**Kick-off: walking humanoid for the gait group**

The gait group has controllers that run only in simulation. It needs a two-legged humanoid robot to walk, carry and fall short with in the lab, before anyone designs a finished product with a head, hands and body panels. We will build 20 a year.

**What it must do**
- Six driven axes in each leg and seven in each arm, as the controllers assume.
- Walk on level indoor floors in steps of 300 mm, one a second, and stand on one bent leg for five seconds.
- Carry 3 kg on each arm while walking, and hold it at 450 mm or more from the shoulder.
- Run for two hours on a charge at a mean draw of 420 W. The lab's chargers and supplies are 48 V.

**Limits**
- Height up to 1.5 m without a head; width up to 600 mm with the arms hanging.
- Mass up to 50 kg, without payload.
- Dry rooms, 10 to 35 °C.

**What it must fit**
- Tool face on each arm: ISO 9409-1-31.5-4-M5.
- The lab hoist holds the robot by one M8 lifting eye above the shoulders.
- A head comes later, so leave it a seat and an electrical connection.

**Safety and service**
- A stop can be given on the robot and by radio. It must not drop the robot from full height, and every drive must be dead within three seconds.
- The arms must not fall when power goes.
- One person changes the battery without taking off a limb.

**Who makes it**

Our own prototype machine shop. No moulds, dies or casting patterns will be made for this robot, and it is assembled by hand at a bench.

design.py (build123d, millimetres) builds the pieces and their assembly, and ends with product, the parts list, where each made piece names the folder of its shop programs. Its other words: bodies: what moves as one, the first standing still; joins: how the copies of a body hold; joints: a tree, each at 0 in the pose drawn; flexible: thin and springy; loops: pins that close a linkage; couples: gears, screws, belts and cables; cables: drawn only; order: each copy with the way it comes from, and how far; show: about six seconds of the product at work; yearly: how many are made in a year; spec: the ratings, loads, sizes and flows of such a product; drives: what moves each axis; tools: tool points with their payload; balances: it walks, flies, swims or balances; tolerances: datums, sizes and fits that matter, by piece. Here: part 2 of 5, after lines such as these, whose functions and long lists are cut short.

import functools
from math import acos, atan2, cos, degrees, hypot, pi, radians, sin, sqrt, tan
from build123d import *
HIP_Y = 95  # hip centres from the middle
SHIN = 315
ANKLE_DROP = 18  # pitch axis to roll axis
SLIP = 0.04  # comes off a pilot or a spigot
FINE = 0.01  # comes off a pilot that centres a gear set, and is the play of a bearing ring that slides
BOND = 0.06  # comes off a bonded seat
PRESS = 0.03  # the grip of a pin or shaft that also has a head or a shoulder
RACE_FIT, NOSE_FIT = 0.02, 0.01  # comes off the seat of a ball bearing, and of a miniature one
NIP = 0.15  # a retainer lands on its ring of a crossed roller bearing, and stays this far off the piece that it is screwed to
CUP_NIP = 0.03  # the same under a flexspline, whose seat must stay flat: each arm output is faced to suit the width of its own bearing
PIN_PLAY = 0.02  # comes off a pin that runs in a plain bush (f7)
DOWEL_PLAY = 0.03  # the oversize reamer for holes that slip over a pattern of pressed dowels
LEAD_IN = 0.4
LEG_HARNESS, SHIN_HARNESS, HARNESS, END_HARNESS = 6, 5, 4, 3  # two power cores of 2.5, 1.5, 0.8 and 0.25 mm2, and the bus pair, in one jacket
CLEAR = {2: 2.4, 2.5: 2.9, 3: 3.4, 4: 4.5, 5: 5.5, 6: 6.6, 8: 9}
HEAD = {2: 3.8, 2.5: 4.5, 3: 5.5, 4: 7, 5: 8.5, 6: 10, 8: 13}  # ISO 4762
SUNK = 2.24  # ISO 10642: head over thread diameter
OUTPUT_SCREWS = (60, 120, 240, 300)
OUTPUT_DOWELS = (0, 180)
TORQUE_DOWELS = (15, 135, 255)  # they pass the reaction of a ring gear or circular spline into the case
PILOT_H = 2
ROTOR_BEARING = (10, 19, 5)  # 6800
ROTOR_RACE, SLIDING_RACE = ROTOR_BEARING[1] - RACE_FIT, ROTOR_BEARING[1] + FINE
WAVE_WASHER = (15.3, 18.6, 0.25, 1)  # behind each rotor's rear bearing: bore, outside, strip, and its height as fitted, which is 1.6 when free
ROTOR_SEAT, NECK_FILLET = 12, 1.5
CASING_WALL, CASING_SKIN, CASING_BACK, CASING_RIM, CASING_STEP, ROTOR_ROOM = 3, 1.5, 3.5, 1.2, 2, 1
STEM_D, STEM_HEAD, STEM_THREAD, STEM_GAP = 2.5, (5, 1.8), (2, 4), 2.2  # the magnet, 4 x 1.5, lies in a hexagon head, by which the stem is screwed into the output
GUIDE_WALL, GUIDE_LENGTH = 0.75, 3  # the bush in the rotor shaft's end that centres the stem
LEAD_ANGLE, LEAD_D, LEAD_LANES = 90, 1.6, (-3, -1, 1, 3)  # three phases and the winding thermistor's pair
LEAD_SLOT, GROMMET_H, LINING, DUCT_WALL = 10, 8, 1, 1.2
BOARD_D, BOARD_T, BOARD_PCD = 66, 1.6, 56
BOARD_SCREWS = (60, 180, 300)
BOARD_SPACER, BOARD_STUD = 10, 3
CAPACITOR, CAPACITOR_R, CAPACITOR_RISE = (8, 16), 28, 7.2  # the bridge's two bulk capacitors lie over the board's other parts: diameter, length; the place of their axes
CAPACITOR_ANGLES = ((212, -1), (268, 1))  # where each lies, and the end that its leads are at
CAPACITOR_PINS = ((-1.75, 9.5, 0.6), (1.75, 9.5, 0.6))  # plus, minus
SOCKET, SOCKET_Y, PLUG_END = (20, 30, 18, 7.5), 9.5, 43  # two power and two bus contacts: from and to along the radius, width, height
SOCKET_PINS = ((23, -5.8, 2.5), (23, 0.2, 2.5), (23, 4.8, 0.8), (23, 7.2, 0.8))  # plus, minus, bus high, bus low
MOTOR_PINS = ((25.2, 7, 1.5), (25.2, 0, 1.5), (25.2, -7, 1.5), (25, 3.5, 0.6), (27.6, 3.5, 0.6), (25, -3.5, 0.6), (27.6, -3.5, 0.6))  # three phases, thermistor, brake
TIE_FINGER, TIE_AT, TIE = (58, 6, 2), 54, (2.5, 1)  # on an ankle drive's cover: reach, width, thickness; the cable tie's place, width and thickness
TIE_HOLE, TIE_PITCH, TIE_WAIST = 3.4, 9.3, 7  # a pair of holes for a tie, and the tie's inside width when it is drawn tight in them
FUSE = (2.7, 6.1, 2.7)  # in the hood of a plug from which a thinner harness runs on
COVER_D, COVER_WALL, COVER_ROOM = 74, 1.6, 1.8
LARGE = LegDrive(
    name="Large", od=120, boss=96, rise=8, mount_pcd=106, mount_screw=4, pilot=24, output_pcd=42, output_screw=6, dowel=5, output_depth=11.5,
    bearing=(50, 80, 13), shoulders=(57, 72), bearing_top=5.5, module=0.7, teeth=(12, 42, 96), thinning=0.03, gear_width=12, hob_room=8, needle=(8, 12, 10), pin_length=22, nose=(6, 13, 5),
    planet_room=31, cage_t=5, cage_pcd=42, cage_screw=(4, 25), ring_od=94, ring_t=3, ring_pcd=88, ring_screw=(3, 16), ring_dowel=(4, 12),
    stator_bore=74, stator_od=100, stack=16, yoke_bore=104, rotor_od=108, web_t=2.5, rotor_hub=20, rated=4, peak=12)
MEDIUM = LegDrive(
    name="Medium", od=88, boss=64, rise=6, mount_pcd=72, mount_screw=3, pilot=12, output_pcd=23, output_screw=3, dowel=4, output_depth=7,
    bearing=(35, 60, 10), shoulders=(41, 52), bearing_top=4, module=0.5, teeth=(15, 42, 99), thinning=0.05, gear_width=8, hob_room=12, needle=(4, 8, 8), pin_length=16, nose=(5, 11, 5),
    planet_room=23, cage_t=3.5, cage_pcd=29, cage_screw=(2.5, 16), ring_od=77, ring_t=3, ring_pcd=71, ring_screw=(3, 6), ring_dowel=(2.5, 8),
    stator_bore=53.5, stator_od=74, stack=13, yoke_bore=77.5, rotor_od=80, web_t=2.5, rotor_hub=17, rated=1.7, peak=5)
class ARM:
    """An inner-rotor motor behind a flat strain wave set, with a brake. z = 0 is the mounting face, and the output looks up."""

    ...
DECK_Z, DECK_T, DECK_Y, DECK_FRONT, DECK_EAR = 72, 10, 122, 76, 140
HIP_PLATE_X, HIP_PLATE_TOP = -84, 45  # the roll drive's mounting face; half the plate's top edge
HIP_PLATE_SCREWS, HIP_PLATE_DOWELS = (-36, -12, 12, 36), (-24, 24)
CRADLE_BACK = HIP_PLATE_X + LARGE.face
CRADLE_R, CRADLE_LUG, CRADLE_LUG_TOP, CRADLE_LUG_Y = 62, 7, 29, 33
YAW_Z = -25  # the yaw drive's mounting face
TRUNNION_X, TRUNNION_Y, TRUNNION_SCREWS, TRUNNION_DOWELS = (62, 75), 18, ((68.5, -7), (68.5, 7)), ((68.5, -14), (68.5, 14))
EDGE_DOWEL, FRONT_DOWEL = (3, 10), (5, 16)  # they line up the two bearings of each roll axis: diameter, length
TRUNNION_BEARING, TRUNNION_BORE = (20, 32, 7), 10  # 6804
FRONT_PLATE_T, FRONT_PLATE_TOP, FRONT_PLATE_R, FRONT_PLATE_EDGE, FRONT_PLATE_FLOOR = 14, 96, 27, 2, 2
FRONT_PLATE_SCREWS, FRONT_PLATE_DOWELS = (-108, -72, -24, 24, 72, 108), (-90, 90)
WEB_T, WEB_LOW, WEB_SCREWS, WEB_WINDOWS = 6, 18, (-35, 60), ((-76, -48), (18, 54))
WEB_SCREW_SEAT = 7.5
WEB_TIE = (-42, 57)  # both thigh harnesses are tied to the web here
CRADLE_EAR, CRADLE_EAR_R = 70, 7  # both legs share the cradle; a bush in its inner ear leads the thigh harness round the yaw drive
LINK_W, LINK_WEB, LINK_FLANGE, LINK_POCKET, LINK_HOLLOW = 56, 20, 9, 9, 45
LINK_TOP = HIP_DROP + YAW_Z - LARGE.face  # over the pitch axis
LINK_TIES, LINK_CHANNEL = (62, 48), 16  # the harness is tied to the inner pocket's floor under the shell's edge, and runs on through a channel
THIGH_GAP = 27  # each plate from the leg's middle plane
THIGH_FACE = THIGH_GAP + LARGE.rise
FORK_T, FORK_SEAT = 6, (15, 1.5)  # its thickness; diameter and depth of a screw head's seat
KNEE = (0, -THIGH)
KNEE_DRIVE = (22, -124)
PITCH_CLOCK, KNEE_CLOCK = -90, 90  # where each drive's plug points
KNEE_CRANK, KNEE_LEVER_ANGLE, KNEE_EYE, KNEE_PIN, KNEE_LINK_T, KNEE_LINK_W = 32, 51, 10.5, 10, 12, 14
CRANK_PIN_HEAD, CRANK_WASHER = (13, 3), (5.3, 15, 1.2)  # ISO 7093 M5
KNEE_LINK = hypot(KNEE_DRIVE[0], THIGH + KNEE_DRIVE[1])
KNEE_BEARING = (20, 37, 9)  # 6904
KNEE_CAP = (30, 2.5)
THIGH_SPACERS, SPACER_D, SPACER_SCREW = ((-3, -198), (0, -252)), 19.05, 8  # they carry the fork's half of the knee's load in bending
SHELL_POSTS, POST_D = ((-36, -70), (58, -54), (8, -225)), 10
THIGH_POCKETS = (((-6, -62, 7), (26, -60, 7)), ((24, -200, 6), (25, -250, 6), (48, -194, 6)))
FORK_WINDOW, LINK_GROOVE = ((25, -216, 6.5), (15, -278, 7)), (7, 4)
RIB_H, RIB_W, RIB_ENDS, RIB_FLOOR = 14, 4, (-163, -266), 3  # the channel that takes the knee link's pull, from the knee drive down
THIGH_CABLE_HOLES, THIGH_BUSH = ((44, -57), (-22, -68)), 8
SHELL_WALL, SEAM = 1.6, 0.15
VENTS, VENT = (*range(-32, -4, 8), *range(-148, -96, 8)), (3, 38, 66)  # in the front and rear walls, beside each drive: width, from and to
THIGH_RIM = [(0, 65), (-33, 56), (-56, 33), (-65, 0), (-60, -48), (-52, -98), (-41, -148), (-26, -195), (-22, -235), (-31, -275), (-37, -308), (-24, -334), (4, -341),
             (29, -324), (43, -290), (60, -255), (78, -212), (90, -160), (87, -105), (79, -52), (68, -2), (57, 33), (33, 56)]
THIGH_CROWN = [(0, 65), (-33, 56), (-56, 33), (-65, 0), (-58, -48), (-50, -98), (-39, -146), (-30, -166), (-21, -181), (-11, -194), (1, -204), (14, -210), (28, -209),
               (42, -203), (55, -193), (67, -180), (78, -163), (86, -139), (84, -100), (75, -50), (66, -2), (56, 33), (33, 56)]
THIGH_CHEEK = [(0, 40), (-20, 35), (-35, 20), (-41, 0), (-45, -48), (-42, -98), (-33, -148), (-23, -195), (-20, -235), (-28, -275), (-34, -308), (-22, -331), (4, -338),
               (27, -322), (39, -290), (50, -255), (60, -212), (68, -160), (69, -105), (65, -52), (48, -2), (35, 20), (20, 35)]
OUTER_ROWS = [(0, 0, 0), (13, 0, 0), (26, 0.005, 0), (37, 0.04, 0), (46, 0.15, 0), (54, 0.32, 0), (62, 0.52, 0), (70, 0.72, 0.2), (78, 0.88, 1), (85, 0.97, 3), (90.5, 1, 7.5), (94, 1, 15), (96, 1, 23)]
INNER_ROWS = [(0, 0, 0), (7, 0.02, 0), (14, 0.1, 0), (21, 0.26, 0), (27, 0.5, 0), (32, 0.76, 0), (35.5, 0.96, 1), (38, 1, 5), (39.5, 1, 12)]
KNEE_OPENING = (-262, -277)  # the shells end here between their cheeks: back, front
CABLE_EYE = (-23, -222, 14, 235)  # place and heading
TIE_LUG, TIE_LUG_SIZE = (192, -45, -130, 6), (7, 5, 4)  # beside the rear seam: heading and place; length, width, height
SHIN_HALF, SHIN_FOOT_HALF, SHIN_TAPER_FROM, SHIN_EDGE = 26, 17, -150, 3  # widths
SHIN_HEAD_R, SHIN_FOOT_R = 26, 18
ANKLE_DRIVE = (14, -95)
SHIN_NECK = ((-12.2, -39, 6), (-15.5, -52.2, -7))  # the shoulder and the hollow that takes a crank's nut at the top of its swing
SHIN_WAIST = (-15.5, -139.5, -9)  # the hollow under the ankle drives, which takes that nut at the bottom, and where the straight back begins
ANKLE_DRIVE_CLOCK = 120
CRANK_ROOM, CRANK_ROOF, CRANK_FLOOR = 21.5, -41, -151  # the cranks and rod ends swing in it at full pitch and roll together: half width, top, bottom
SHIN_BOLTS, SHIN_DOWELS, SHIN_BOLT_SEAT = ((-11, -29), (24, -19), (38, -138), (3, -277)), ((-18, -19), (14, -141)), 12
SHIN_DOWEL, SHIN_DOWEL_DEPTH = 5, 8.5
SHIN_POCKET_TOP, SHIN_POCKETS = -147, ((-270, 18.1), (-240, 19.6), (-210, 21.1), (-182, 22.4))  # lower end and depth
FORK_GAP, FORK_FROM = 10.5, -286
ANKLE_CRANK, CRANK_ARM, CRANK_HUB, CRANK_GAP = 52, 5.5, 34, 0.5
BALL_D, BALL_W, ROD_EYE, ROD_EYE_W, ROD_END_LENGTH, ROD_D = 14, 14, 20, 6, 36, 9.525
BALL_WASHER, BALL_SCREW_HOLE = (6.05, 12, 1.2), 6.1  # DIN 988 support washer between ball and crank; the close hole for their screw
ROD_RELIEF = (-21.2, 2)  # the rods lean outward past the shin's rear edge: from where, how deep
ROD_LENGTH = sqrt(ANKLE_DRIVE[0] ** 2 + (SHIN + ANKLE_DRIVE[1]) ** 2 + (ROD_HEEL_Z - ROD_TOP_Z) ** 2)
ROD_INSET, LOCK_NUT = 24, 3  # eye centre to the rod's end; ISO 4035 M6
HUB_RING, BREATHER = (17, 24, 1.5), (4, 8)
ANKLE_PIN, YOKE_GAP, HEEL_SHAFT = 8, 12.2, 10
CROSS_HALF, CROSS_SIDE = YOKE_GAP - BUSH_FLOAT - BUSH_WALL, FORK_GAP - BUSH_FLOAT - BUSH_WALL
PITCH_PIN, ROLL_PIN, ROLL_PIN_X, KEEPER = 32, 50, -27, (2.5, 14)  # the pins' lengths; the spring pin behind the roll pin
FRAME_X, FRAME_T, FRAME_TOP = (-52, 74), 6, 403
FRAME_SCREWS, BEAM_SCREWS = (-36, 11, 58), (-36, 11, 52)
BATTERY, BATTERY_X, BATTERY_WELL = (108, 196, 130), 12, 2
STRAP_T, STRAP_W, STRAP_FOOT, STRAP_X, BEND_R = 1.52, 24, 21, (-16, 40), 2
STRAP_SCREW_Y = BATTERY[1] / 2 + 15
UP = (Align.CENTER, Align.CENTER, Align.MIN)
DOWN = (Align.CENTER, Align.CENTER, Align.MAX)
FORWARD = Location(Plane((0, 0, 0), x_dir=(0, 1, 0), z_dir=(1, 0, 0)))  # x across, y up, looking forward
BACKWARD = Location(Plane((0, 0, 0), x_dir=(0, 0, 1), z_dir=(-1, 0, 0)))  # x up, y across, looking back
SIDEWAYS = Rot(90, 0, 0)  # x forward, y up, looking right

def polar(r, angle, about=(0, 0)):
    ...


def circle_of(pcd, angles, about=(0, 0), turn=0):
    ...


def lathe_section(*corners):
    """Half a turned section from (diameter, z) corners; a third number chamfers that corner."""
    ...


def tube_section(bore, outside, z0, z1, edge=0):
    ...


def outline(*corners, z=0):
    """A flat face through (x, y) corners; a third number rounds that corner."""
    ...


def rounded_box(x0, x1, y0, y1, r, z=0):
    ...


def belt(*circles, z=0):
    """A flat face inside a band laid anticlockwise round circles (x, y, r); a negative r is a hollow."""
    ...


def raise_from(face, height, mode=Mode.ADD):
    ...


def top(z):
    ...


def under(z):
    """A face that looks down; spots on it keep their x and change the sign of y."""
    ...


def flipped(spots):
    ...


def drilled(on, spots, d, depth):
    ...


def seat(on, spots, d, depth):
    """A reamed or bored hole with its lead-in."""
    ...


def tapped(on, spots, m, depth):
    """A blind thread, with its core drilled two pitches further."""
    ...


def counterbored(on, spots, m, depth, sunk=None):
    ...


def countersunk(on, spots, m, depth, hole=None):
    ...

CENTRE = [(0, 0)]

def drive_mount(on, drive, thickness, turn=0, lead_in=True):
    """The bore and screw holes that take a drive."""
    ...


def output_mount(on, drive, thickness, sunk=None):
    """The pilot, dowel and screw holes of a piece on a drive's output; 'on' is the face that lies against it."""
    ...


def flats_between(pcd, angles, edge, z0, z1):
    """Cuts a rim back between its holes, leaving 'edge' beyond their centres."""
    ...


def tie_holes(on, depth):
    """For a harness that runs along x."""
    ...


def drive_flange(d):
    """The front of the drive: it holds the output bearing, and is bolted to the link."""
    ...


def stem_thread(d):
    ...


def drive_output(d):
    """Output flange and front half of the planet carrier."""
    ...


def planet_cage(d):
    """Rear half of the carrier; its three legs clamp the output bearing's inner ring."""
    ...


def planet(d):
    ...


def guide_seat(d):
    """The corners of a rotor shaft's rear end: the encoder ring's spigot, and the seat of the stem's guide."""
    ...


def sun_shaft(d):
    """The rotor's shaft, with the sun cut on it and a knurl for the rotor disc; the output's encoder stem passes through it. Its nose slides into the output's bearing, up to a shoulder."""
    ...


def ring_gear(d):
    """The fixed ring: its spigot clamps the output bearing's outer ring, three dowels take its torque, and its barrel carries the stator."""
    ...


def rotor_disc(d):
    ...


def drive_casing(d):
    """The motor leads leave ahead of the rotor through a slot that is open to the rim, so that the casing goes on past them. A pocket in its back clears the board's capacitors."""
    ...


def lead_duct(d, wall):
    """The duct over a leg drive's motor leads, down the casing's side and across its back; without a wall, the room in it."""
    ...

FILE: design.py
def drive_cover(d):
    """A cup over the board, with a window for the plugs. On a leg drive it has a duct over the motor leads, and on an ankle drive a finger under each cable for a tie."""
    arm = d is ARM
    rim, floor, posts = d.flange_back if arm else d.back, d.end + COVER_WALL, circle_of(BOARD_PCD, BOARD_SCREWS)
    with BuildPart() as cover:
        revolve(lathe_section((0, d.end), (COVER_D, d.end), (COVER_D, rim), (0, rim)), Axis.Z)
        fillet(cover.edges().sort_by(Axis.Z)[0], 2.5)
        if not arm:
            lip = max(d.bore, d.slim) + 0.6
            add(lead_duct(d, DUCT_WALL))
            add(lead_duct(d, 0), mode=Mode.SUBTRACT)
            revolve(lathe_section((0, rim), (COVER_D + 0.6, rim), (COVER_D + 0.6, rim + CASING_STEP - 0.3), (d.slim + 0.6, rim + CASING_STEP - 0.3), (d.slim + 0.6, d.flange_back - 0.4),
                                  (lip, d.flange_back - 0.4), (lip, 0), (0, 0)), Axis.Z, mode=Mode.SUBTRACT)
            for s in (1, -1):
                raise_from(Rot(0, 0, LEAD_ANGLE) * Pos(0, s * LEAD_SLOT) * outline((0, -5.3), (d.od, -5.3), (d.od, 5.3), (0, 5.3), z=d.flange_back - 5.2), 10, Mode.SUBTRACT)
        revolve(lathe_section((0, floor), (COVER_D - 2 * COVER_WALL, floor, 1), (COVER_D - 2 * COVER_WALL, rim), (0, rim)), Axis.Z, mode=Mode.SUBTRACT)
        with Locations([(x, y, floor) for x, y in posts]):
            Cylinder(4.5, COVER_ROOM, align=UP)
        countersunk(under(d.end), flipped(posts), 3, COVER_WALL + COVER_ROOM)
        with Locations((COVER_D / 2, 0, d.board - 0.5)):
            Box(18, 2 * SOCKET_Y + SOCKET[2] + 1, SOCKET[3] + 1 if arm else BOARD_SPACER + 1, align=UP, mode=Mode.SUBTRACT)
        if d is MEDIUM:
            reach, width, thick = TIE_FINGER
            for y in (SOCKET_Y, -SOCKET_Y):
                raise_from(outline((BOARD_D / 2 + 1.5, y - width / 2), (reach, y - width / 2, 1.5), (reach, y + width / 2, 1.5), (BOARD_D / 2 + 1.5, y + width / 2), z=d.board - 0.5), -thick)
            drilled(under(d.end), CENTRE, HUB_RING[1] + 0.4, 0.4)
            drilled(under(d.end), CENTRE, BREATHER[0], COVER_WALL)
    return cover.part


def cable_tie(*inside):
    """A tie drawn tight round circles and corners (across, up, radius); the harness runs along x."""
    band, strap = TIE
    with BuildPart() as tie:
        for more, mode in ((strap, Mode.ADD), (0, Mode.SUBTRACT)):
            extrude(FORWARD * belt(*[(y, z, r + more) for y, z, r in inside]), amount=band / 2, both=True, mode=mode)
    return tie.part


def strip_tie(width, thick, harness):
    """Round a strip, whose top is z = 0, and the harness on it."""
    return cable_tie((-width / 2, -thick, 0), (width / 2, -thick, 0), (width / 2, 0, 0), (0, harness / 2, harness / 2), (-width / 2, 0, 0))


def make_cable_tie():
    return strip_tie(*TIE_FINGER[1:], SHIN_HARNESS)


def make_link_tie():
    return strip_tie(TIE_WAIST, LINK_WEB - 2 * LINK_POCKET, LEG_HARNESS)


def make_web_tie():
    """Through the pelvis web, and round the harness on each of its faces."""
    y, z, r = TIE_WAIST / 2, WEB_T / 2, LEG_HARNESS / 2
    return cable_tie((y, -z, 0), (y, z, 0), (0, z + r, r), (-y, z, 0), (-y, -z, 0), (0, -z - r, r))


DRIVE_SOCKETS = [Pos(0, side * SOCKET_Y) for side in (1, -1)]
MOTOR_PLACE = Rot(0, 0, LEAD_ANGLE)
CAPACITOR_PLACES = [Rot(0, 0, angle) * Pos(CAPACITOR_R, 0) * Rot(0, 0, 90 - 90 * end) for angle, end in CAPACITOR_ANGLES]
FUSE_PLACE = Pos(PLUG_END - 3.5, 0, SOCKET[3])


def pin_holes(place, pins):
    for x, y, d in pins:
        drilled(place * top(BOARD_T), [(x, y)], d + 0.2, BOARD_T)


def make_drive_board():
    """Its parts stand on top and look at the motor; the harness comes in at one socket and goes on from the other."""
    with BuildPart() as board:
        Cylinder(BOARD_D / 2, BOARD_T, align=UP)
        drilled(top(BOARD_T), circle_of(BOARD_PCD, BOARD_SCREWS), 3.2, BOARD_T)
        pin_holes(MOTOR_PLACE, MOTOR_PINS)
        for place in DRIVE_SOCKETS:
            pin_holes(place, SOCKET_PINS)
        for place in CAPACITOR_PLACES:
            pin_holes(place, CAPACITOR_PINS)
    return board.part


def make_capacitor():
    """The can lies along y, and its leads are bent down through the board, whose top is z = 0. The silicone that it is bedded in is not drawn"""
    d, length = CAPACITOR
    with BuildPart() as can:
        with Locations(top(CAPACITOR_RISE) * SIDEWAYS):
            Cylinder(d / 2, length)
        chamfer(can.edges().filter_by(GeomType.CIRCLE), LEAD_IN)
        for x, y, wire in CAPACITOR_PINS:
            with BuildLine() as lead:
                FilletPolyline((x, y, -BOARD_T - 0.6), (x, y, CAPACITOR_RISE), (x, 0, CAPACITOR_RISE), radius=1)
            with BuildSketch(Plane(lead.line @ 0)):
                Circle(wire / 2)
            sweep(path=lead.line)
    return can.part


def board_socket(size, pins):
    start, end, width, height = size
    with BuildPart() as socket:
        raise_from(outline((start, -width / 2), (end, -width / 2), (end, width / 2), (start, width / 2)), height)
        with Locations((end, 0, height / 2)):
            Box(end - start, width - 2, height - 1.6, mode=Mode.SUBTRACT)
        for x, y, d in pins:
            with Locations((x, y)):
                Cylinder(d / 2, BOARD_T + 0.6, align=DOWN)
    return socket.part


def cable_plug(size, reach):
    start, end, width, height = size
    with BuildPart() as plug:
        raise_from(outline((end, -width / 2), (reach, -width / 2, 2.5), (reach, width / 2, 2.5), (end, width / 2)), height)
        with Locations((end, 0, height / 2)):
            Box(end - start - 0.4, width - 2, height - 1.6)
    return plug.part


def make_fuse():
    with BuildPart() as fuse:
        Box(*FUSE, align=DOWN)
    return fuse.part


def make_fused_plug():
    with BuildPart() as plug:
        add(cable_plug(SOCKET, PLUG_END))
        with Locations(FUSE_PLACE):
            Box(*FUSE, align=DOWN, mode=Mode.SUBTRACT)
    return plug.part


# ================================================================ arm drive
def make_arm_housing():
    d, lip, step = ARM, ARM.shoulders[1], ARM.bearing_back + NIP
    with BuildPart() as housing:
        revolve(lathe_section((lip, d.rise), (d.boss - SLIP, d.rise, LEAD_IN), (d.boss - SLIP, 0), (d.od, 0, LEAD_IN), (d.od, d.wall_back + 2.3, LEAD_IN), (d.spline_od, d.wall_back + 2.3, LEAD_IN),
                              (d.spline_od, step), (d.bearing[1] + FINE, step, LEAD_IN), (d.bearing[1] + FINE, 0), (lip, 0)), Axis.Z)
        tapped(top(0), circle_of(d.mount_pcd, d.mount_angles), d.mount_screw, 6.5)
        tapped(under(step), circle_of(d.spline_pcd, d.tie_angles), 3, 7)
        drilled(under(step), flipped(circle_of(d.spline_pcd, TORQUE_DOWELS)), d.spline_dowel[0], d.dowel_back + d.spline_dowel[1] + 1 - step)
    return housing.part


def make_arm_output():
    d, land, back = ARM, ARM.shoulders[0], ARM.bearing_back + CUP_NIP
    with BuildPart() as output:
        revolve(lathe_section((0, d.face + PILOT_H), (d.pilot - SLIP, d.face + PILOT_H, LEAD_IN), (d.pilot - SLIP, d.face), (d.hub, d.face, LEAD_IN), (d.hub, 0.5), (land, 0.5), (land, 0), (d.bearing[0] - FINE, 0),
                              (d.bearing[0] - FINE, back, LEAD_IN), (d.input_d + 4, back), (d.input_d + 4, d.stem_seat), (0, d.stem_seat)), Axis.Z)
        stem_thread(d)
        drilled(top(d.face), circle_of(d.output_pcd, OUTPUT_SCREWS), d.output_screw, d.face)
        drilled(top(d.face), circle_of(d.output_pcd, OUTPUT_DOWELS), d.dowel, d.dowel + 1)
        tapped(under(back), circle_of(d.cup_pcd, d.cup_screws), 4, 8.3)
    return output.part


def make_arm_clamp_disc():
    """Clamps the output bearing's inner ring, and centres the flexspline on the output."""
    d, pilot, outside = ARM, ARM.input_d + 4 - FINE, ARM.shoulders[0]
    with BuildPart() as disc:
        revolve(lathe_section((5, d.bearing_back + 2), (pilot, d.bearing_back + 2, LEAD_IN), (pilot, d.bearing_back), (outside, d.bearing_back), (outside, d.cup_front), (pilot, d.cup_front),
                              (pilot, d.cup_front - 2, LEAD_IN), (5, d.cup_front - 2)), Axis.Z)
        drilled(top(d.bearing_back), circle_of(d.cup_pcd, d.cup_screws), CLEAR[4], d.clamp_t)
    return disc.part


def make_arm_spacer_ring():
    """Clamps the output bearing's outer ring, and seats the circular spline; it is cut back between its screws and dowels."""
    d, outside, lip = ARM, ARM.spline_od - SLIP, ARM.shoulders[1]
    with BuildPart() as ring:
        revolve(lathe_section((lip, d.bearing_back), (outside, d.bearing_back, LEAD_IN), (outside, d.spline_front, LEAD_IN), (55, d.spline_front), (55, d.bearing_back - 2), (lip, d.bearing_back - 2)), Axis.Z)
        flats_between(d.spline_pcd, [*d.tie_angles, *TORQUE_DOWELS], 4.1, d.spline_front, d.bearing_back)
        drilled(top(d.bearing_back), circle_of(d.spline_pcd, TORQUE_DOWELS), d.spline_dowel[0], d.bearing_back - d.spline_front)
        drilled(top(d.bearing_back), circle_of(d.spline_pcd, d.tie_angles), CLEAR[3], d.bearing_back - d.spline_front)
    return ring.part


def make_circular_spline():
    with BuildPart() as ring:
        revolve(tube_section(ARM.teeth_d + 0.2, ARM.spline_od - FINE, ARM.spline_back, ARM.spline_front, 0.3), Axis.Z)
        drilled(top(ARM.spline_front), circle_of(ARM.spline_pcd, ARM.tie_angles), CLEAR[3], ARM.spline_w)
        drilled(top(ARM.spline_front), circle_of(ARM.spline_pcd, TORQUE_DOWELS), ARM.spline_dowel[0], ARM.spline_w)
    return ring.part


def make_flexspline():
    d, outside, mouth = ARM, ARM.teeth_d - 0.2, ARM.spline_back + 0.5
    with BuildPart() as cup:
        revolve(lathe_section((d.input_d + 4, d.cup_front), (d.cup_boss, d.cup_front), (d.cup_boss, d.cup_front - 0.5), (outside, d.cup_front - 0.5, 1), (outside, mouth), (outside - 1.4, mouth),
                              (outside - 1.4, d.cup_front - 1.2, 0.7), (d.cup_boss, d.cup_front - 1.2), (d.cup_boss, d.cup_front - d.cup_floor), (d.input_d + 4, d.cup_front - d.cup_floor)), Axis.Z)
        drilled(top(d.cup_front), circle_of(d.cup_pcd, d.cup_screws), CLEAR[4], d.cup_floor)
    return cup.part


def hub_flat(z0, z1):
    """Makes a D of the bore that sits on the arm's rotor shaft."""
    raise_from(outline((ARM.flat, -2.5), (ARM.input_d / 2 + 1, -2.5), (ARM.input_d / 2 + 1, 2.5), (ARM.flat, 2.5), z=z0), z1 - z0)


def make_wave_generator():
    d, outside, back = ARM, ARM.teeth_d - 1.8, ARM.spline_back + 0.5
    with BuildPart() as cam:
        revolve(lathe_section((d.input_d, d.spline_front), (16, d.spline_front), (16, back + 2.5), (36, back + 2.5), (36, d.spline_front), (outside, d.spline_front, 0.3), (outside, back, 0.3), (d.input_d, back)), Axis.Z)
        hub_flat(back, d.spline_front)
    return cam.part


def make_arm_motor_housing():
    """The tie screws bear on its flange, which lies flat on the circular spline. Three ribs along its barrel carry the bearing plate."""
    d, race, outside = ARM, ROTOR_RACE, ARM.spline_od - FINE
    barrel, foot, posts = d.stator_od + 4, d.flange_back, circle_of(d.plate_pcd, d.plate_screws)
    with BuildPart() as housing:
        with BuildSketch(Plane.XY.offset(d.plate_front)) as ribbed:
            Circle(barrel / 2)
            with Locations(posts):
                Circle(d.rib / 2)
            fillet([v for v in ribbed.vertices() if abs(hypot(v.X, v.Y) - barrel / 2) < 0.01], d.rib_fillet)
        extrude(amount=foot - d.plate_front)
        revolve(tube_section(0, outside, foot, d.spline_back, LEAD_IN), Axis.Z)
        revolve(lathe_section((0, d.plate_front), (d.stator_od + 0.4, d.plate_front), (d.stator_od, d.plate_front + 0.2), (d.stator_od, d.stack_front), (d.stator_od - 3, d.stack_front), (d.stator_od - 3, d.wall_back),
                              (race, d.wall_back, 0.3), (race, d.wall_back + ROTOR_BEARING[2]), (race - 3, d.wall_back + ROTOR_BEARING[2]), (race - 3, d.spline_back), (0, d.spline_back)), Axis.Z, mode=Mode.SUBTRACT)
        counterbored(under(foot), circle_of(d.spline_pcd, d.tie_angles), 3, d.spline_back - foot, d.tie_seat - foot)
        tapped(under(d.plate_front), posts, d.plate_screw[0], d.back + d.plate_screw[1] + 1 - d.plate_front)
    return housing.part


def make_arm_rotor_shaft():
    """Each end has a flat: one drives the wave generator, which is pressed on, the other the brake's hub, which the encoder ring keeps on."""
    d, journal, bore = ARM, ROTOR_BEARING[0], STEM_D + 1
    cam, rear = d.spline_back + 0.5, d.stack_back - 1
    with BuildPart() as shaft:
        revolve(lathe_section((bore, d.spline_front), (d.input_d + PRESS, d.spline_front, 0.3), (d.input_d + PRESS, cam), (journal, cam, 0.3), (journal, d.wall_back), (ROTOR_SEAT, d.wall_back), (ROTOR_SEAT, d.stack_front + 1.5),
                              (d.rotor_bore + 3, d.stack_front + 1.5), (d.rotor_bore + 3, d.stack_front), (d.rotor_bore - BOND, d.stack_front), (d.rotor_bore - BOND, d.stack_back, LEAD_IN), (ROTOR_SEAT, d.stack_back), (ROTOR_SEAT, rear),
                              (journal, rear), (journal, d.back - 1, 0.3), (d.input_d - SLIP, d.back - 1), *guide_seat(d), (bore, d.shaft_end + GUIDE_LENGTH)), Axis.Z)
        for z, way in ((cam, Align.MIN), (d.back - 1, Align.MAX)):
            with Locations((d.flat - SLIP, 0, z)):
                Box(2, d.input_d, 20, align=(Align.MIN, Align.CENTER, way), mode=Mode.SUBTRACT)
    return shaft.part


def make_arm_bearing_plate():
    """Each of its screws has a rib of the motor housing under it."""
    d, race, front = ARM, SLIDING_RACE, ARM.stack_back - 1
    floor, boss = front - ROTOR_BEARING[2] - WAVE_WASHER[3], ROTOR_BEARING[1] + 4
    with BuildPart() as plate:
        revolve(lathe_section((race, front, 0.3), (boss, front), (boss, d.plate_front + 0.6), (d.stator_od - FINE, d.plate_front + 0.6, 0.2), (d.stator_od - FINE, d.plate_front), (d.spline_od, d.plate_front),
                              (d.spline_od, d.back, LEAD_IN), (WAVE_WASHER[0], d.back), (WAVE_WASHER[0], floor), (race, floor)), Axis.Z)
        drilled(under(d.back), circle_of(d.plate_pcd, d.plate_screws), CLEAR[d.plate_screw[0]], 3)
        drilled(under(d.back), flipped(circle_of(BOARD_PCD, BOARD_SCREWS)), 3, 3)
        drilled(under(d.back), flipped(circle_of(d.brake_pcd, d.brake_screws)), 2.5, 3.6)
        drilled(under(d.back), flipped([polar(d.lead_r, LEAD_ANGLE)]), d.lead_hole, 3.6)
    return plate.part


def make_arm_stator():
    d, front, back = ARM, ARM.stack_front + ARM.winding, ARM.stack_back - ARM.winding
    with BuildPart() as stator:
        revolve(tube_section(d.stator_bore + 1, d.stator_od - 4, back, front, 1), Axis.Z)
        with PolarLocations(d.stator_od / 2, 18):
            Box(d.stator_od - d.stator_bore + 2, 0.8, -4 * back, mode=Mode.SUBTRACT)
        revolve(tube_section(d.stator_bore, d.stator_od - BOND, d.stack_back, d.stack_front), Axis.Z)
    return stator.part


def make_brake_body():
    with BuildPart() as body:
        revolve(tube_section(15, ARM.brake_d, ARM.back - ARM.brake_h, ARM.back, 0.5), Axis.Z)
        counterbored(under(ARM.back - ARM.brake_h), flipped(circle_of(ARM.brake_pcd, ARM.brake_screws)), 2.5, ARM.brake_h, 3)
    return body.part


def make_brake_hub():
    length = ARM.brake_h - 2
    with BuildPart() as hub:
        revolve(tube_section(ARM.input_d, 14.8, 0, length), Axis.Z)
        hub_flat(0, length)
    return hub.part


def make_large_flange():
    return drive_flange(LARGE)


def make_large_output():
    return drive_output(LARGE)


def make_large_planet_cage():
    return planet_cage(LARGE)


def make_large_planet():
    return planet(LARGE)


def make_large_sun_shaft():
    return sun_shaft(LARGE)


def make_large_ring_gear():
    return ring_gear(LARGE)


def make_large_rotor_disc():
    return rotor_disc(LARGE)


def make_large_casing():
    return drive_casing(LARGE)


def make_large_cover():
    return drive_cover(LARGE)


def make_medium_flange():
    return drive_flange(MEDIUM)


def make_medium_output():
    return drive_output(MEDIUM)


def make_medium_planet_cage():
    return planet_cage(MEDIUM)


def make_medium_planet():
    return planet(MEDIUM)


def make_medium_sun_shaft():
    return sun_shaft(MEDIUM)


def make_medium_ring_gear():
    return ring_gear(MEDIUM)


def make_medium_rotor_disc():
    return rotor_disc(MEDIUM)


def make_medium_casing():
    return drive_casing(MEDIUM)


def make_medium_cover():
    return drive_cover(MEDIUM)


def make_arm_cover():
    return drive_cover(ARM)


# ================================================================ pelvis
def edge_face(angle, x, y, z):
    """An upright face through a point, looking along 'angle'; spots on it are (down, along the edge)."""
    return Pos(x, y, z) * Rot(0, 0, angle) * Rot(0, 90, 0)


def along_edge(places, sign=1):
    return [(0, sign * p) for p in places]


def make_hip_plate():
    r = LARGE.od / 2
    with BuildPart() as plate:
        raise_from(belt((0, 0, r), (HIP_PLATE_TOP, DECK_Z, 0), (-HIP_PLATE_TOP, DECK_Z, 0)), LARGE.rise)
        drive_mount(top(LARGE.rise), LARGE, LARGE.rise, 90)
        tapped(edge_face(90, 0, DECK_Z, LARGE.rise / 2), along_edge(HIP_PLATE_SCREWS), 4, 11)
        drilled(edge_face(90, 0, DECK_Z, LARGE.rise / 2), along_edge(HIP_PLATE_DOWELS), EDGE_DOWEL[0], EDGE_DOWEL[1] / 2 + 1)
    return plate.part


def cradle_output_face():
    return Pos(CRADLE_BACK, 0, 0) * BACKWARD * Rot(0, 0, 90)


def make_yaw_cradle():
    floor, nose, lug = YAW_Z - LARGE.rise, TRUNNION_X[1], CRADLE_BACK + CRADLE_LUG
    with BuildPart() as cradle:
        raise_from(belt((0, 0, CRADLE_R), (CRADLE_BACK + 5, CRADLE_LUG_Y - 5, 5), (CRADLE_BACK + 5, 5 - CRADLE_LUG_Y, 5), (0, 0, CRADLE_R), (nose - 4, 4 - TRUNNION_Y, 4), (nose - 4, TRUNNION_Y - 4, 4), z=floor), LARGE.rise)
        raise_from(outline((CRADLE_BACK, -CRADLE_LUG_Y, 5), (-57, -CRADLE_LUG_Y, 2), (-57, 7 - CRADLE_LUG_Y, 2), (lug, -19, 7), (lug, 19, 7), (-57, CRADLE_LUG_Y - 7, 2), (-57, CRADLE_LUG_Y, 2), (CRADLE_BACK, CRADLE_LUG_Y, 5), z=YAW_Z), CRADLE_LUG_TOP - YAW_Z)
        for angle in (90, -90):
            ear = belt((CRADLE_R - 3, -18, 0), (CRADLE_EAR - 2.5, -14, -7), (CRADLE_EAR, 0, CRADLE_EAR_R), (CRADLE_EAR - 2.5, 14, -7), (CRADLE_R - 3, 18, 0), z=floor)
            raise_from(Rot(0, 0, angle) * ear, LARGE.rise)
            drilled(top(YAW_Z), [polar(CRADLE_EAR, angle)], THIGH_BUSH, LARGE.rise)
        drive_mount(under(floor), LARGE, LARGE.rise, 90)
        output_mount(cradle_output_face(), LARGE, CRADLE_LUG)
        counterbored(under(floor), TRUNNION_SCREWS, 4, LARGE.rise)
        drilled(under(floor), TRUNNION_DOWELS, EDGE_DOWEL[0] + DOWEL_PLAY, LARGE.rise)
    return cradle.part

def make_trunnion():
    """The cradle's nose; x across, y up, z forward."""
    thick, journal = TRUNNION_X[1] - TRUNNION_X[0], TRUNNION_BEARING[0]
    with BuildPart() as trunnion:
        raise_from(belt((0, 0, 14), (-TRUNNION_Y, YAW_Z, 0), (TRUNNION_Y, YAW_Z, 0)), thick)
        revolve(lathe_section((0, thick), (journal + 3.5, thick), (journal + 3.5, thick + 2), (journal, thick + 2), (journal, thick + 2 + TRUNNION_BEARING[2], LEAD_IN), (0, thick + 2 + TRUNNION_BEARING[2])), Axis.Z)
        drilled(under(0), CENTRE, TRUNNION_BORE, 30)
        tapped(edge_face(-90, 0, YAW_Z, thick / 2), along_edge(y for _, y in TRUNNION_SCREWS), 4, 9.5)
        drilled(edge_face(-90, 0, YAW_Z, thick / 2), along_edge(y for _, y in TRUNNION_DOWELS), EDGE_DOWEL[0], EDGE_DOWEL[1] / 2 + 1)
    return trunnion.part


def make_front_plate():
    """One bridge for both hips; the bearings slide in, and are bonded where the trunnions hold them. x across, y up, z forward."""
    hips, corner, r = [(-HIP_Y, 0), (HIP_Y, 0)], FRONT_PLATE_TOP - 8, FRONT_PLATE_R
    with BuildPart() as plate:
        raise_from(belt((-HIP_Y, 0, r), (-35, 20, -34), (35, 20, -34), (HIP_Y, 0, r), (DECK_Y - 2, corner, 8), (2 - DECK_Y, corner, 8)), FRONT_PLATE_T)
        chamfer(plate.faces().sort_by(Axis.Z)[-1].outer_wire().edges(), FRONT_PLATE_EDGE)
        for s in (1, -1):
            raise_from(rounded_box(s * HIP_Y - 21, s * HIP_Y + 21, 21, 68, 7, FRONT_PLATE_T), FRONT_PLATE_FLOOR - FRONT_PLATE_T, Mode.SUBTRACT)
        for left, right in zip(FRONT_PLATE_SCREWS[1:], FRONT_PLATE_SCREWS[2:-1]):
            raise_from(rounded_box(left + 7, right - 7, 60, FRONT_PLATE_TOP - 6, 7, FRONT_PLATE_T), FRONT_PLATE_FLOOR - FRONT_PLATE_T, Mode.SUBTRACT)
        seat(under(0), hips, TRUNNION_BEARING[1] + BOND, TRUNNION_BEARING[2] + 1)
        drilled(under(0), hips, TRUNNION_BEARING[1] - 4, FRONT_PLATE_T)
        counterbored(top(FRONT_PLATE_T), [(y, DECK_Z + DECK_T / 2) for y in FRONT_PLATE_SCREWS], 5, FRONT_PLATE_T, 6)
        drilled(under(0), flipped([(y, DECK_Z + DECK_T / 2) for y in FRONT_PLATE_DOWELS]), FRONT_DOWEL[0] + DOWEL_PLAY, FRONT_DOWEL[1] / 2 + 1)
    return plate.part


def hip_plate_holes(s, places=HIP_PLATE_SCREWS):
    return [(HIP_PLATE_X + LARGE.rise / 2, s * HIP_Y + y) for y in places]


STRAP_SCREWS = [(x, s * STRAP_SCREW_Y) for x in STRAP_X for s in (1, -1)]


def make_deck():
    rear, step = HIP_PLATE_X - 2, FRAME_X[0] - 8
    half = [(rear, DECK_EAR, 4), (step - 6, DECK_EAR, 4), (step - 6, DECK_Y, 5), (DECK_FRONT, DECK_Y, 2)]
    with BuildPart() as deck:
        raise_from(outline(*[(x, -y, r) for x, y, r in half], *half[::-1]), DECK_T)
        raise_from(rounded_box(BATTERY_X - BATTERY[0] / 2 - 0.3, BATTERY_X + BATTERY[0] / 2 + 0.3, -BATTERY[1] / 2 - 0.3, BATTERY[1] / 2 + 0.3, 7, DECK_T), -BATTERY_WELL, Mode.SUBTRACT)
        for y in (-70, 70):
            raise_from(rounded_box(-36, 60, y - 34, y + 34, 10), DECK_T, Mode.SUBTRACT)
        raise_from(rounded_box(WEB_SCREWS[0] + 6, WEB_SCREWS[1] - 6, -30, 30, 10), DECK_T, Mode.SUBTRACT)
        raise_from(rounded_box(-78, -48, -46, 46, 8), DECK_T, Mode.SUBTRACT)
        for y in (-80, 80):
            raise_from(rounded_box(-70, -48, y - 27, y + 27, 8, DECK_T), 3 - DECK_T, Mode.SUBTRACT)
        for s in (1, -1):
            counterbored(top(DECK_T), hip_plate_holes(s), 4, DECK_T)
            drilled(top(DECK_T), hip_plate_holes(s, HIP_PLATE_DOWELS), EDGE_DOWEL[0] + DOWEL_PLAY, DECK_T)
        counterbored(top(DECK_T), [(x, 0) for x in WEB_SCREWS], 4, DECK_T, WEB_SCREW_SEAT)
        drilled(top(DECK_T), STRAP_SCREWS, 4, DECK_T)
        tapped(edge_face(0, DECK_FRONT, 0, DECK_T / 2), along_edge(FRONT_PLATE_SCREWS), 5, 9.5)
        drilled(edge_face(0, DECK_FRONT, 0, DECK_T / 2), along_edge(FRONT_PLATE_DOWELS), FRONT_DOWEL[0], FRONT_DOWEL[1] / 2 + 1)
        for s in (1, -1):
            tapped(edge_face(s * 90, 0, s * DECK_Y, DECK_T / 2), along_edge(FRAME_SCREWS, -s), 4, 11)
    return deck.part


def make_pelvis_web():
    """The rib under the deck, between the hips; x forward, y up."""
    with BuildPart() as web:
        raise_from(outline((HIP_PLATE_X, WEB_LOW, 8), (DECK_FRONT, WEB_LOW, 8), (DECK_FRONT, DECK_Z), (HIP_PLATE_X, DECK_Z), z=-WEB_T / 2), WEB_T)
        for back, front in WEB_WINDOWS:
            raise_from(rounded_box(back, front, DECK_Z - 19, DECK_Z - 4, 6, -WEB_T / 2), WEB_T, Mode.SUBTRACT)
        room = outline((HIP_PLATE_X + 4, WEB_LOW + 4, 6), (DECK_FRONT - 4, WEB_LOW + 4, 6), (DECK_FRONT - 4, DECK_Z - 23, 6), (WEB_WINDOWS[1][0] - 4, DECK_Z - 23, 6), (WEB_WINDOWS[1][0] - 4, DECK_Z - 4, 6),
                       (WEB_SCREWS[0] + 6, DECK_Z - 4, 6), (WEB_SCREWS[0] + 6, DECK_Z - 23, 6), (HIP_PLATE_X + 4, DECK_Z - 23, 6), z=-WEB_T / 2)
        raise_from(room, WEB_T - 1.5, Mode.SUBTRACT)
        tie_holes(Pos(*WEB_TIE, WEB_T / 2), WEB_T)
        tapped(edge_face(90, 0, DECK_Z, 0), along_edge(WEB_SCREWS, -1), 4, 11)
    return web.part


def link_pitch_face():
    return top(THIGH_FACE - LARGE.face) * Rot(0, 0, 90)


def link_yaw_face():
    return Pos(0, LINK_TOP, 0) * Rot(-90, 0, 0)


def link_tie_face(y):
    """The floor of the inner pocket; x runs down the link."""
    return Pos(0, y) * under(LINK_POCKET - LINK_WEB / 2) * Rot(0, 0, 90)


def make_hip_link():
    """From the yaw output down to the pitch output; x forward, y up, z outward."""
    r, hub, web = LINK_W / 2, THIGH_FACE - LARGE.face, LINK_WEB / 2
    with BuildPart() as link:
        raise_from(belt((0, 0, r), (r, LINK_TOP - LINK_FLANGE, 0), (-r, LINK_TOP - LINK_FLANGE, 0), z=-web), LINK_WEB)
        Cylinder(r, hub, align=UP)
        extrude(link_yaw_face() * rounded_box(-r, r, -r + 2, r - 2, 12), amount=LINK_FLANGE, dir=(0, -1, 0))
        side = [(LINK_CHANNEL / 2, 0), (LINK_CHANNEL / 2, 30, 3), (r - 7, 30, 7), (r - 7, LINK_TOP - 18, 7)]
        raise_from(outline(*side, *[(-x, *rest) for x, *rest in side[::-1]], z=-web), LINK_POCKET, Mode.SUBTRACT)
        raise_from(rounded_box(7 - r, r - 7, 32, LINK_TOP - 22, 7, web), -LINK_POCKET, Mode.SUBTRACT)
        drilled(under(-web), CENTRE, LINK_HOLLOW, hub + web - 11)
        drilled(top(hub), CENTRE, LARGE.pilot - 4, 11)
        for y in LINK_TIES:
            tie_holes(link_tie_face(y), LINK_WEB - 2 * LINK_POCKET)
        output_mount(link_pitch_face(), LARGE, hub + web, hub + web - 11)
        output_mount(link_yaw_face(), LARGE, LINK_FLANGE)
        # the driver reaches the outer yaw screws through the hub
        drilled(link_yaw_face() * top(r - LINK_TOP), [p for p in circle_of(LARGE.output_pcd, OUTPUT_SCREWS) if p[1] < 0], CLEAR[6], LINK_W)
    return link.part


# ================================================================ thigh
def make_right_thigh_plate():
    """Carries the pitch and knee drives; z = 0 is its inner face. Under the knee drive it is a channel, with its ribs outward."""
    r, t, (high, low) = LARGE.od / 2, LARGE.rise, RIB_ENDS
    shape = belt((0, 0, r), (*KNEE_DRIVE, r), (-96, -232, -80), (*KNEE, 29), (*KNEE_DRIVE, r))
    with BuildPart() as plate:
        with BuildSketch(Plane.XY.offset(t)) as ribs:
            add(shape)
            add(outline((-100, high), (-100, low - 20), (100, low - 20), (100, high)), mode=Mode.INTERSECT)
            with Locations(KNEE_DRIVE):
                Circle(r + 1, mode=Mode.SUBTRACT)
            with BuildSketch(mode=Mode.SUBTRACT) as channel:
                add(shape)
                offset(amount=-RIB_W)
                add(outline((-100, KNEE_DRIVE[1]), (-100, -340), (100, -340), (100, KNEE_DRIVE[1])), mode=Mode.INTERSECT)
                with Locations(KNEE_DRIVE):
                    Circle(r + 1 + RIB_W, mode=Mode.SUBTRACT)
                fillet(channel.vertices().sort_by(Axis.Y)[-2:], 5)
            add(outline((-100, low), (-100, -340), (100, -340), (100, low)), mode=Mode.SUBTRACT)
        extrude(ribs.sketch, amount=RIB_H)
        raise_from(shape, t)
        drive_mount(under(0), LARGE, t, -PITCH_CLOCK)
        drive_mount(Pos(*KNEE_DRIVE) * under(0), LARGE, t, -KNEE_CLOCK)
        for pocket in THIGH_POCKETS:
            raise_from(belt(*pocket, z=t), RIB_FLOOR - t, Mode.SUBTRACT)
        seat(under(0), flipped([KNEE]), KNEE_BEARING[0], t)
        countersunk(top(t), THIGH_SPACERS, SPACER_SCREW, t)
        drilled(top(t), SHELL_POSTS, CLEAR[3], t)
        drilled(top(t), THIGH_CABLE_HOLES, THIGH_BUSH, t)
    return plate.part


def make_left_thigh_plate():
    with BuildPart() as plate:
        add(mirror(make_right_thigh_plate(), Plane.XY, mode=Mode.PRIVATE))
    return plate.part


def make_knee_fork():
    """The inner cheek of the knee; either face may look inward."""
    with BuildPart() as fork:
        raise_from(belt((*THIGH_SPACERS[0], 11), (-94, -234, -81), (*KNEE, 27), (26, -212, 12), z=-FORK_T / 2), FORK_T)
        raise_from(belt(*FORK_WINDOW, z=-FORK_T / 2), FORK_T, Mode.SUBTRACT)
        drilled(top(FORK_T / 2), [KNEE], KNEE_BEARING[0], FORK_T)
        drilled(top(FORK_T / 2), SHELL_POSTS[2:], POST_D + 2, FORK_T)
        drilled(top(FORK_T / 2), THIGH_SPACERS, CLEAR[SPACER_SCREW], FORK_T)
        for on, spots in ((top(FORK_T / 2), THIGH_SPACERS), (under(-FORK_T / 2), flipped(THIGH_SPACERS))):
            drilled(on, spots, *FORK_SEAT)
    return fork.part


def tapped_bar(d, length, m, depth):
    with BuildPart() as bar:
        revolve(tube_section(0, d, 0, length, LEAD_IN), Axis.Z)
        tapped(top(length), CENTRE, m, depth)
        tapped(under(0), CENTRE, m, depth)
    return bar.part


def make_thigh_spacer():
    return tapped_bar(SPACER_D, 2 * THIGH_GAP, SPACER_SCREW, 19)


def make_knee_shaft():
    return tapped_bar(KNEE_BEARING[0] - 0.02, THIGH_FACE + THIGH_GAP + FORK_T - 2.4, 6, 15)


def make_knee_cap():
    d, t = KNEE_CAP
    with BuildPart() as cap:
        revolve(lathe_section((CLEAR[6], -1), (KNEE_BEARING[0] - 0.1, -1, 0.3), (KNEE_BEARING[0] - 0.1, 0), (d, 0), (d, t, 1), (SUNK * 6, t), (CLEAR[6], t + (CLEAR[6] - SUNK * 6) / 2)), Axis.Z)
    return cap.part


def make_knee_spacer():
    with BuildPart() as spacer:
        revolve(tube_section(KNEE_BEARING[0] + 0.1, 25, 0, 2 * (SHIN_HALF - KNEE_BEARING[2]), 0.3), Axis.Z)
    return spacer.part


KNEE_CRANK_T = THIGH_FACE - LARGE.face - KNEE_LINK_T / 2 - 0.5


def make_knee_crank():
    """z = 0 lies on the drive's output."""
    with BuildPart() as crank:
        raise_from(belt((0, 0, 28), (KNEE_CRANK, 0, KNEE_EYE + 1)), KNEE_CRANK_T)
        raise_from(outline((-30, -30), (0, -30), (0, 30), (-30, 30), z=11), KNEE_CRANK_T, Mode.SUBTRACT)
        output_mount(under(0), LARGE, KNEE_CRANK_T, KNEE_CRANK_T - 11)
        drilled(top(KNEE_CRANK_T), CENTRE, 20, KNEE_CRANK_T)
        drilled(under(0), [(KNEE_CRANK, 0)], KNEE_PIN, KNEE_CRANK_T)
        drilled(under(0), [(KNEE_CRANK, 0)], *CRANK_PIN_HEAD)
    return crank.part


CRANK_PIN_END = KNEE_CRANK_T + KNEE_LINK_T + 1


def make_crank_pin():
    """z = 0 is the crank's back: its head is shut in between crank and drive, and a washer on its end keeps the link on."""
    head, sunk = CRANK_PIN_HEAD[0] - 0.5, CRANK_PIN_HEAD[1]
    with BuildPart() as pin:
        revolve(lathe_section((0, 0.2), (head, 0.2, 0.3), (head, sunk), (KNEE_PIN + PRESS, sunk), (KNEE_PIN + PRESS, KNEE_CRANK_T - 0.5), (KNEE_PIN - PIN_PLAY, KNEE_CRANK_T),
                              (KNEE_PIN - PIN_PLAY, CRANK_PIN_END, 0.6), (0, CRANK_PIN_END)), Axis.Z)
        tapped(top(CRANK_PIN_END), CENTRE, 5, 9)
    return pin.part


def make_knee_link():
    waist = KNEE_LINK_W / 2 + 40
    with BuildPart() as link:
        raise_from(belt((0, 0, KNEE_EYE), (22, -waist, -40), (KNEE_LINK - 22, -waist, -40), (KNEE_LINK, 0, KNEE_EYE), (KNEE_LINK - 22, waist, -40), (22, waist, -40), z=-KNEE_LINK_T / 2), KNEE_LINK_T)
        for s in (1, -1):
            raise_from(belt((20, 0, LINK_GROOVE[0] / 2), (KNEE_LINK - 20, 0, LINK_GROOVE[0] / 2), z=s * KNEE_LINK_T / 2), -s * LINK_GROOVE[1], Mode.SUBTRACT)
        seat(top(KNEE_LINK_T / 2), [(0, 0), (KNEE_LINK, 0)], KNEE_PIN + 2, KNEE_LINK_T)
    return link.part


def loop_through(points, z):
    return Wire([Edge.make_spline([Vector(x, y, z) for x, y in points], periodic=True, parameters=list(range(len(points) + 1)))])


def inset(points, by):
    """Anticlockwise points, moved inward."""
    steps = [(Vector(*points[(k + 1) % len(points)]) - Vector(*p)).normalized() + (Vector(*p) - Vector(*points[k - 1])).normalized() for k, p in enumerate(points)]
    return [(x - by * t.Y / t.length, y + by * t.X / t.length) for (x, y), t in zip(points, steps)]


@functools.cache
def thigh_body(outer, wall=0):
    """The outer or inner half of the thigh's skin; with a wall, the room inside it."""
    rows, goal, sign = (OUTER_ROWS, THIGH_CROWN, 1) if outer else (INNER_ROWS, THIGH_CHEEK, -1)
    sections = []
    for height, share, step in rows:
        points = [(x + (gx - x) * share, y + (gy - y) * share) for (x, y), (gx, gy) in zip(THIGH_RIM, goal)]
        sections.append(loop_through(inset(points, step + wall), sign * (max(height, SEAM) - wall)))
    return Solid.make_loft(sections)


def thigh_openings():
    """The slot that the hip link swings in, and the mouth of the knee."""
    slot = outline((-6, -29), (-22, -20), (-102, 69), (-40, 110), (110, 110), (111, -54), z=-LINK_WEB / 2 - 1)
    mouth = outline((-60, KNEE_OPENING[0]), (-60, -360), (70, -360), (70, KNEE_OPENING[1]), (20, KNEE_OPENING[1]), (0, KNEE_OPENING[0]), z=-THIGH_GAP)
    return [Solid.extrude(slot, (0, 0, LINK_WEB + 2)), Solid.extrude(mouth, (0, 0, 2 * THIGH_GAP))]


def shell_posts(outer, start):
    return [Solid.make_cylinder(POST_D / 2, 100, Plane((x, y, start), z_dir=(0, 0, 1 if outer else -1))) for x, y in SHELL_POSTS]


@functools.cache
def make_right_outer_thigh_shell():
    x, y, z, heading = CABLE_EYE
    with BuildPart() as shell:
        add(thigh_body(True))
        add(thigh_body(True, SHELL_WALL).cut(*shell_posts(True, THIGH_FACE)), mode=Mode.SUBTRACT)
        add(thigh_openings(), mode=Mode.SUBTRACT)
        drilled(under(THIGH_FACE), flipped(SHELL_POSTS), 4, 6)
        for level in VENTS:
            extrude(FORWARD * rounded_box(level - VENT[0] / 2, level + VENT[0] / 2, *VENT[1:], 1.4), amount=100, both=True, mode=Mode.SUBTRACT)
        # the harness leaves for the shin through an eye at the back, which is slit to the seam and grips its jacket
        eye = edge_face(heading, x, y, z)
        add(Solid.make_cylinder(6, 9, Plane(eye * top(-2))))
        drilled(eye * top(8), CENTRE, SHIN_HARNESS, 24)
        with Locations(eye * top(-4)):
            Box(z + 1, SHIN_HARNESS - 1, 24, align=(Align.MIN, Align.CENTER, Align.CENTER), mode=Mode.SUBTRACT)
        length, width, height = TIE_LUG_SIZE
        with Locations(edge_face(*TIE_LUG) * top(height)):
            Box(length, width, height + SHELL_WALL / 2, align=DOWN)
        with Locations(edge_face(*TIE_LUG) * top(height / 2)):
            Box(TIE[0] + 0.5, width, TIE[1] + 0.5, mode=Mode.SUBTRACT)
    return shell.part


@functools.cache
def make_right_inner_thigh_shell():
    with BuildPart() as shell:
        add(thigh_body(False))
        add(thigh_body(False, SHELL_WALL).cut(*shell_posts(False, 5)), mode=Mode.SUBTRACT)
        with Locations([(x, y, -5) for x, y in SHELL_POSTS]):
            Cylinder(POST_D / 2, THIGH_GAP + 5, align=UP)
        add(thigh_openings(), mode=Mode.SUBTRACT)
        counterbored(under(-45), flipped(SHELL_POSTS), 3, 45 + THIGH_GAP, 45 + THIGH_GAP - 4)
    return shell.part


def make_left_outer_thigh_shell():
    with BuildPart() as shell:
        add(mirror(make_right_outer_thigh_shell(), Plane.XY, mode=Mode.PRIVATE))
    return shell.part


def make_left_inner_thigh_shell():
    with BuildPart() as shell:
        add(mirror(make_right_inner_thigh_shell(), Plane.XY, mode=Mode.PRIVATE))
    return shell.part


# ================================================================ shin and foot
KNEE_LEVER = polar(KNEE_CRANK, KNEE_LEVER_ANGLE)
ANKLE = (0, -SHIN)


def shin_back(y):
    """The shin's straight back at a height; x runs up along it."""
    x0, y0, hollow = SHIN_WAIST
    normal = degrees(atan2(ANKLE[1] - y0, ANKLE[0] - x0) - acos((hollow - SHIN_FOOT_R) / hypot(ANKLE[0] - x0, ANKLE[1] - y0)))
    return Pos(*ANKLE) * Rot(0, 0, normal) * Pos(SHIN_FOOT_R, ANKLE[1] - y) * Rot(0, 90, 0) * Rot(0, 0, -90)


@functools.cache
def shin_half():
    """What both halves share; z = 0 is the face where they meet."""
    drum, (dx, dy), end = (*ANKLE_DRIVE, MEDIUM.od / 2), ANKLE_DRIVE, -SHIN - SHIN_FOOT_R
    taper = outline((SHIN_TAPER_FROM + 60, SHIN_HALF), (SHIN_TAPER_FROM, SHIN_HALF, 300), (end - 1, SHIN_FOOT_HALF), (end - 1, 40), (SHIN_TAPER_FROM + 60, 40))
    with BuildPart() as half:
        raise_from(belt((0, 0, SHIN_HEAD_R), *SHIN_NECK, drum, SHIN_WAIST, (*ANKLE, SHIN_FOOT_R), drum, (95, 0, -66), (*KNEE_LEVER, KNEE_EYE)), SHIN_HALF)
        extrude(FORWARD * taper, amount=80, both=True, mode=Mode.SUBTRACT)
        fillet([e for e in half.edges() if e.bounding_box().min.Z > 15 and e.bounding_box().size.Y > 0.5], SHIN_EDGE)
        raise_from(belt((dx, dy, MEDIUM.od / 2 - 4.5), (25, -35, 7), (5, -33, 7)), CRANK_ROOM, Mode.SUBTRACT)
        raise_from(outline((-50, CRANK_ROOF), (4, CRANK_ROOF), (dx, dy), (dx, -124), (-8, CRANK_FLOOR), (-50, CRANK_FLOOR)), CRANK_ROOM, Mode.SUBTRACT)
        raise_from(outline((-50, CRANK_ROOF), (ROD_RELIEF[0], CRANK_ROOF), (ROD_RELIEF[0], CRANK_FLOOR), (-50, CRANK_FLOOR)), CRANK_ROOM + ROD_RELIEF[1], Mode.SUBTRACT)
        raise_from(belt((25, -35, 7), (5, -35, 7), (2, -48, 7), (30, -48, 7)), SHIN_HALF - 3, Mode.SUBTRACT)
        raise_from(outline((-40, -2), (50, -2), (50, 45), (-40, 45)), KNEE_LINK_T / 2 + 0.5, Mode.SUBTRACT)
        raise_from(outline((-30, FORK_FROM), (-30, -340), (40, -340), (40, FORK_FROM)), FORK_GAP, Mode.SUBTRACT)
        for low, depth in SHIN_POCKETS:
            raise_from(outline((-4.5, SHIN_POCKET_TOP - 4, 7), (-15 + (low + SHIN) / 15, low, 7), (14.5 + (low + SHIN) * 0.185, low, 7), (45.5, SHIN_POCKET_TOP, 7)), depth, Mode.SUBTRACT)
        drilled(under(0), CENTRE, KNEE_BEARING[1] + 4, SHIN_HALF - KNEE_BEARING[2] - 2)
        drive_mount(Pos(dx, dy) * under(SHIN_HALF - MEDIUM.rise), MEDIUM, MEDIUM.rise, -ANKLE_DRIVE_CLOCK)
        seat(top(SHIN_HALF), CENTRE, KNEE_BEARING[1] - RACE_FIT, KNEE_BEARING[2])
        drilled(top(SHIN_HALF), CENTRE, KNEE_BEARING[1] - 5, SHIN_HALF)
        drilled(under(0), flipped([KNEE_LEVER]), KNEE_PIN, 20.5)
        drilled(under(0), flipped([ANKLE]), ANKLE_PIN, SHIN_HALF)
        drilled(top(SHIN_HALF), [ANKLE], 10.5, SHIN_HALF - PITCH_PIN / 2)
    return half.part


def make_right_shin_half():
    with BuildPart() as half:
        add(shin_half())
        drilled(under(0), flipped(SHIN_DOWELS), SHIN_DOWEL, SHIN_DOWEL_DEPTH)
        counterbored(top(SHIN_HALF), SHIN_BOLTS, 4, SHIN_HALF, SHIN_HALF - SHIN_BOLT_SEAT)
    return half.part


def make_left_shin_half():
    with BuildPart() as half:
        add(mirror(shin_half(), Plane.XY, mode=Mode.PRIVATE))
        drilled(top(0), SHIN_DOWELS, SHIN_DOWEL + DOWEL_PLAY, SHIN_DOWEL_DEPTH)
        tapped(top(0), SHIN_BOLTS, 4, 10)
    return half.part


ANKLE_CRANK_T = SHIN_HALF - MEDIUM.face - CRANK_GAP


def make_ankle_crank():
    """z = 0 lies on the drive's output."""
    with BuildPart() as crank:
        Cylinder(CRANK_HUB / 2, ANKLE_CRANK_T, align=UP)
        raise_from(belt((0, 0, CRANK_HUB / 2), (ANKLE_CRANK, 0, 9), z=ANKLE_CRANK_T), -CRANK_ARM)
        output_mount(under(0), MEDIUM, ANKLE_CRANK_T, ANKLE_CRANK_T - 10)
        countersunk(top(ANKLE_CRANK_T), [(ANKLE_CRANK, 0)], 6, CRANK_ARM, BALL_SCREW_HOLE)
    return crank.part


def make_calf_rod():
    return tapped_bar(ROD_D, ROD_LENGTH - 2 * ROD_INSET, 6, 16)


def make_rod_end_eye():
    """The ball turns about z; the stud points along x."""
    with BuildPart() as eye:
        Cylinder(ROD_EYE / 2, ROD_EYE_W)
        with Locations(edge_face(0, ROD_EYE / 2 - 1.5, 0, 0)):
            Cone(2.9, 2.6, 4, align=UP)
        with Locations(edge_face(0, ROD_EYE / 2 + 2, 0, 0)):
            Cylinder(3, ROD_END_LENGTH - ROD_EYE / 2 - 2, align=UP)
        Sphere(BALL_D / 2 + 0.03, mode=Mode.SUBTRACT)
    return eye.part


def make_rod_end_ball():
    with BuildPart() as ball:
        Sphere(BALL_D / 2)
        Cylinder(4, BALL_W)
        Hole(3.02)
    return ball.part


def make_nut(m, height):
    with BuildPart() as nut:
        with BuildSketch():
            RegularPolygon(HEAD[m] / 2, 6, major_radius=False)
        extrude(amount=height)
        Hole(m / 2)
    return nut.part


def make_hub_ring():
    with BuildPart() as ring:
        revolve(lathe_section((HUB_RING[0], 0), (HUB_RING[1], 0), (HUB_RING[1], HUB_RING[2], LEAD_IN), (HUB_RING[0], HUB_RING[2], LEAD_IN)), Axis.Z)
    return ring.part


def make_breather():
    with BuildPart() as plug:
        revolve(lathe_section((0, -1.6), (BREATHER[0] - BOND, -1.6, 0.3), (BREATHER[0] - BOND, 0), (BREATHER[1], 0), (BREATHER[1], 1.5, 0.6), (0, 1.5)), Axis.Z)
    return plug.part


CROSS_FACES = [top(CROSS_SIDE), under(-CROSS_SIDE), edge_face(0, CROSS_HALF, -ANKLE_DROP, 0), edge_face(180, -CROSS_HALF, -ANKLE_DROP, 0)]
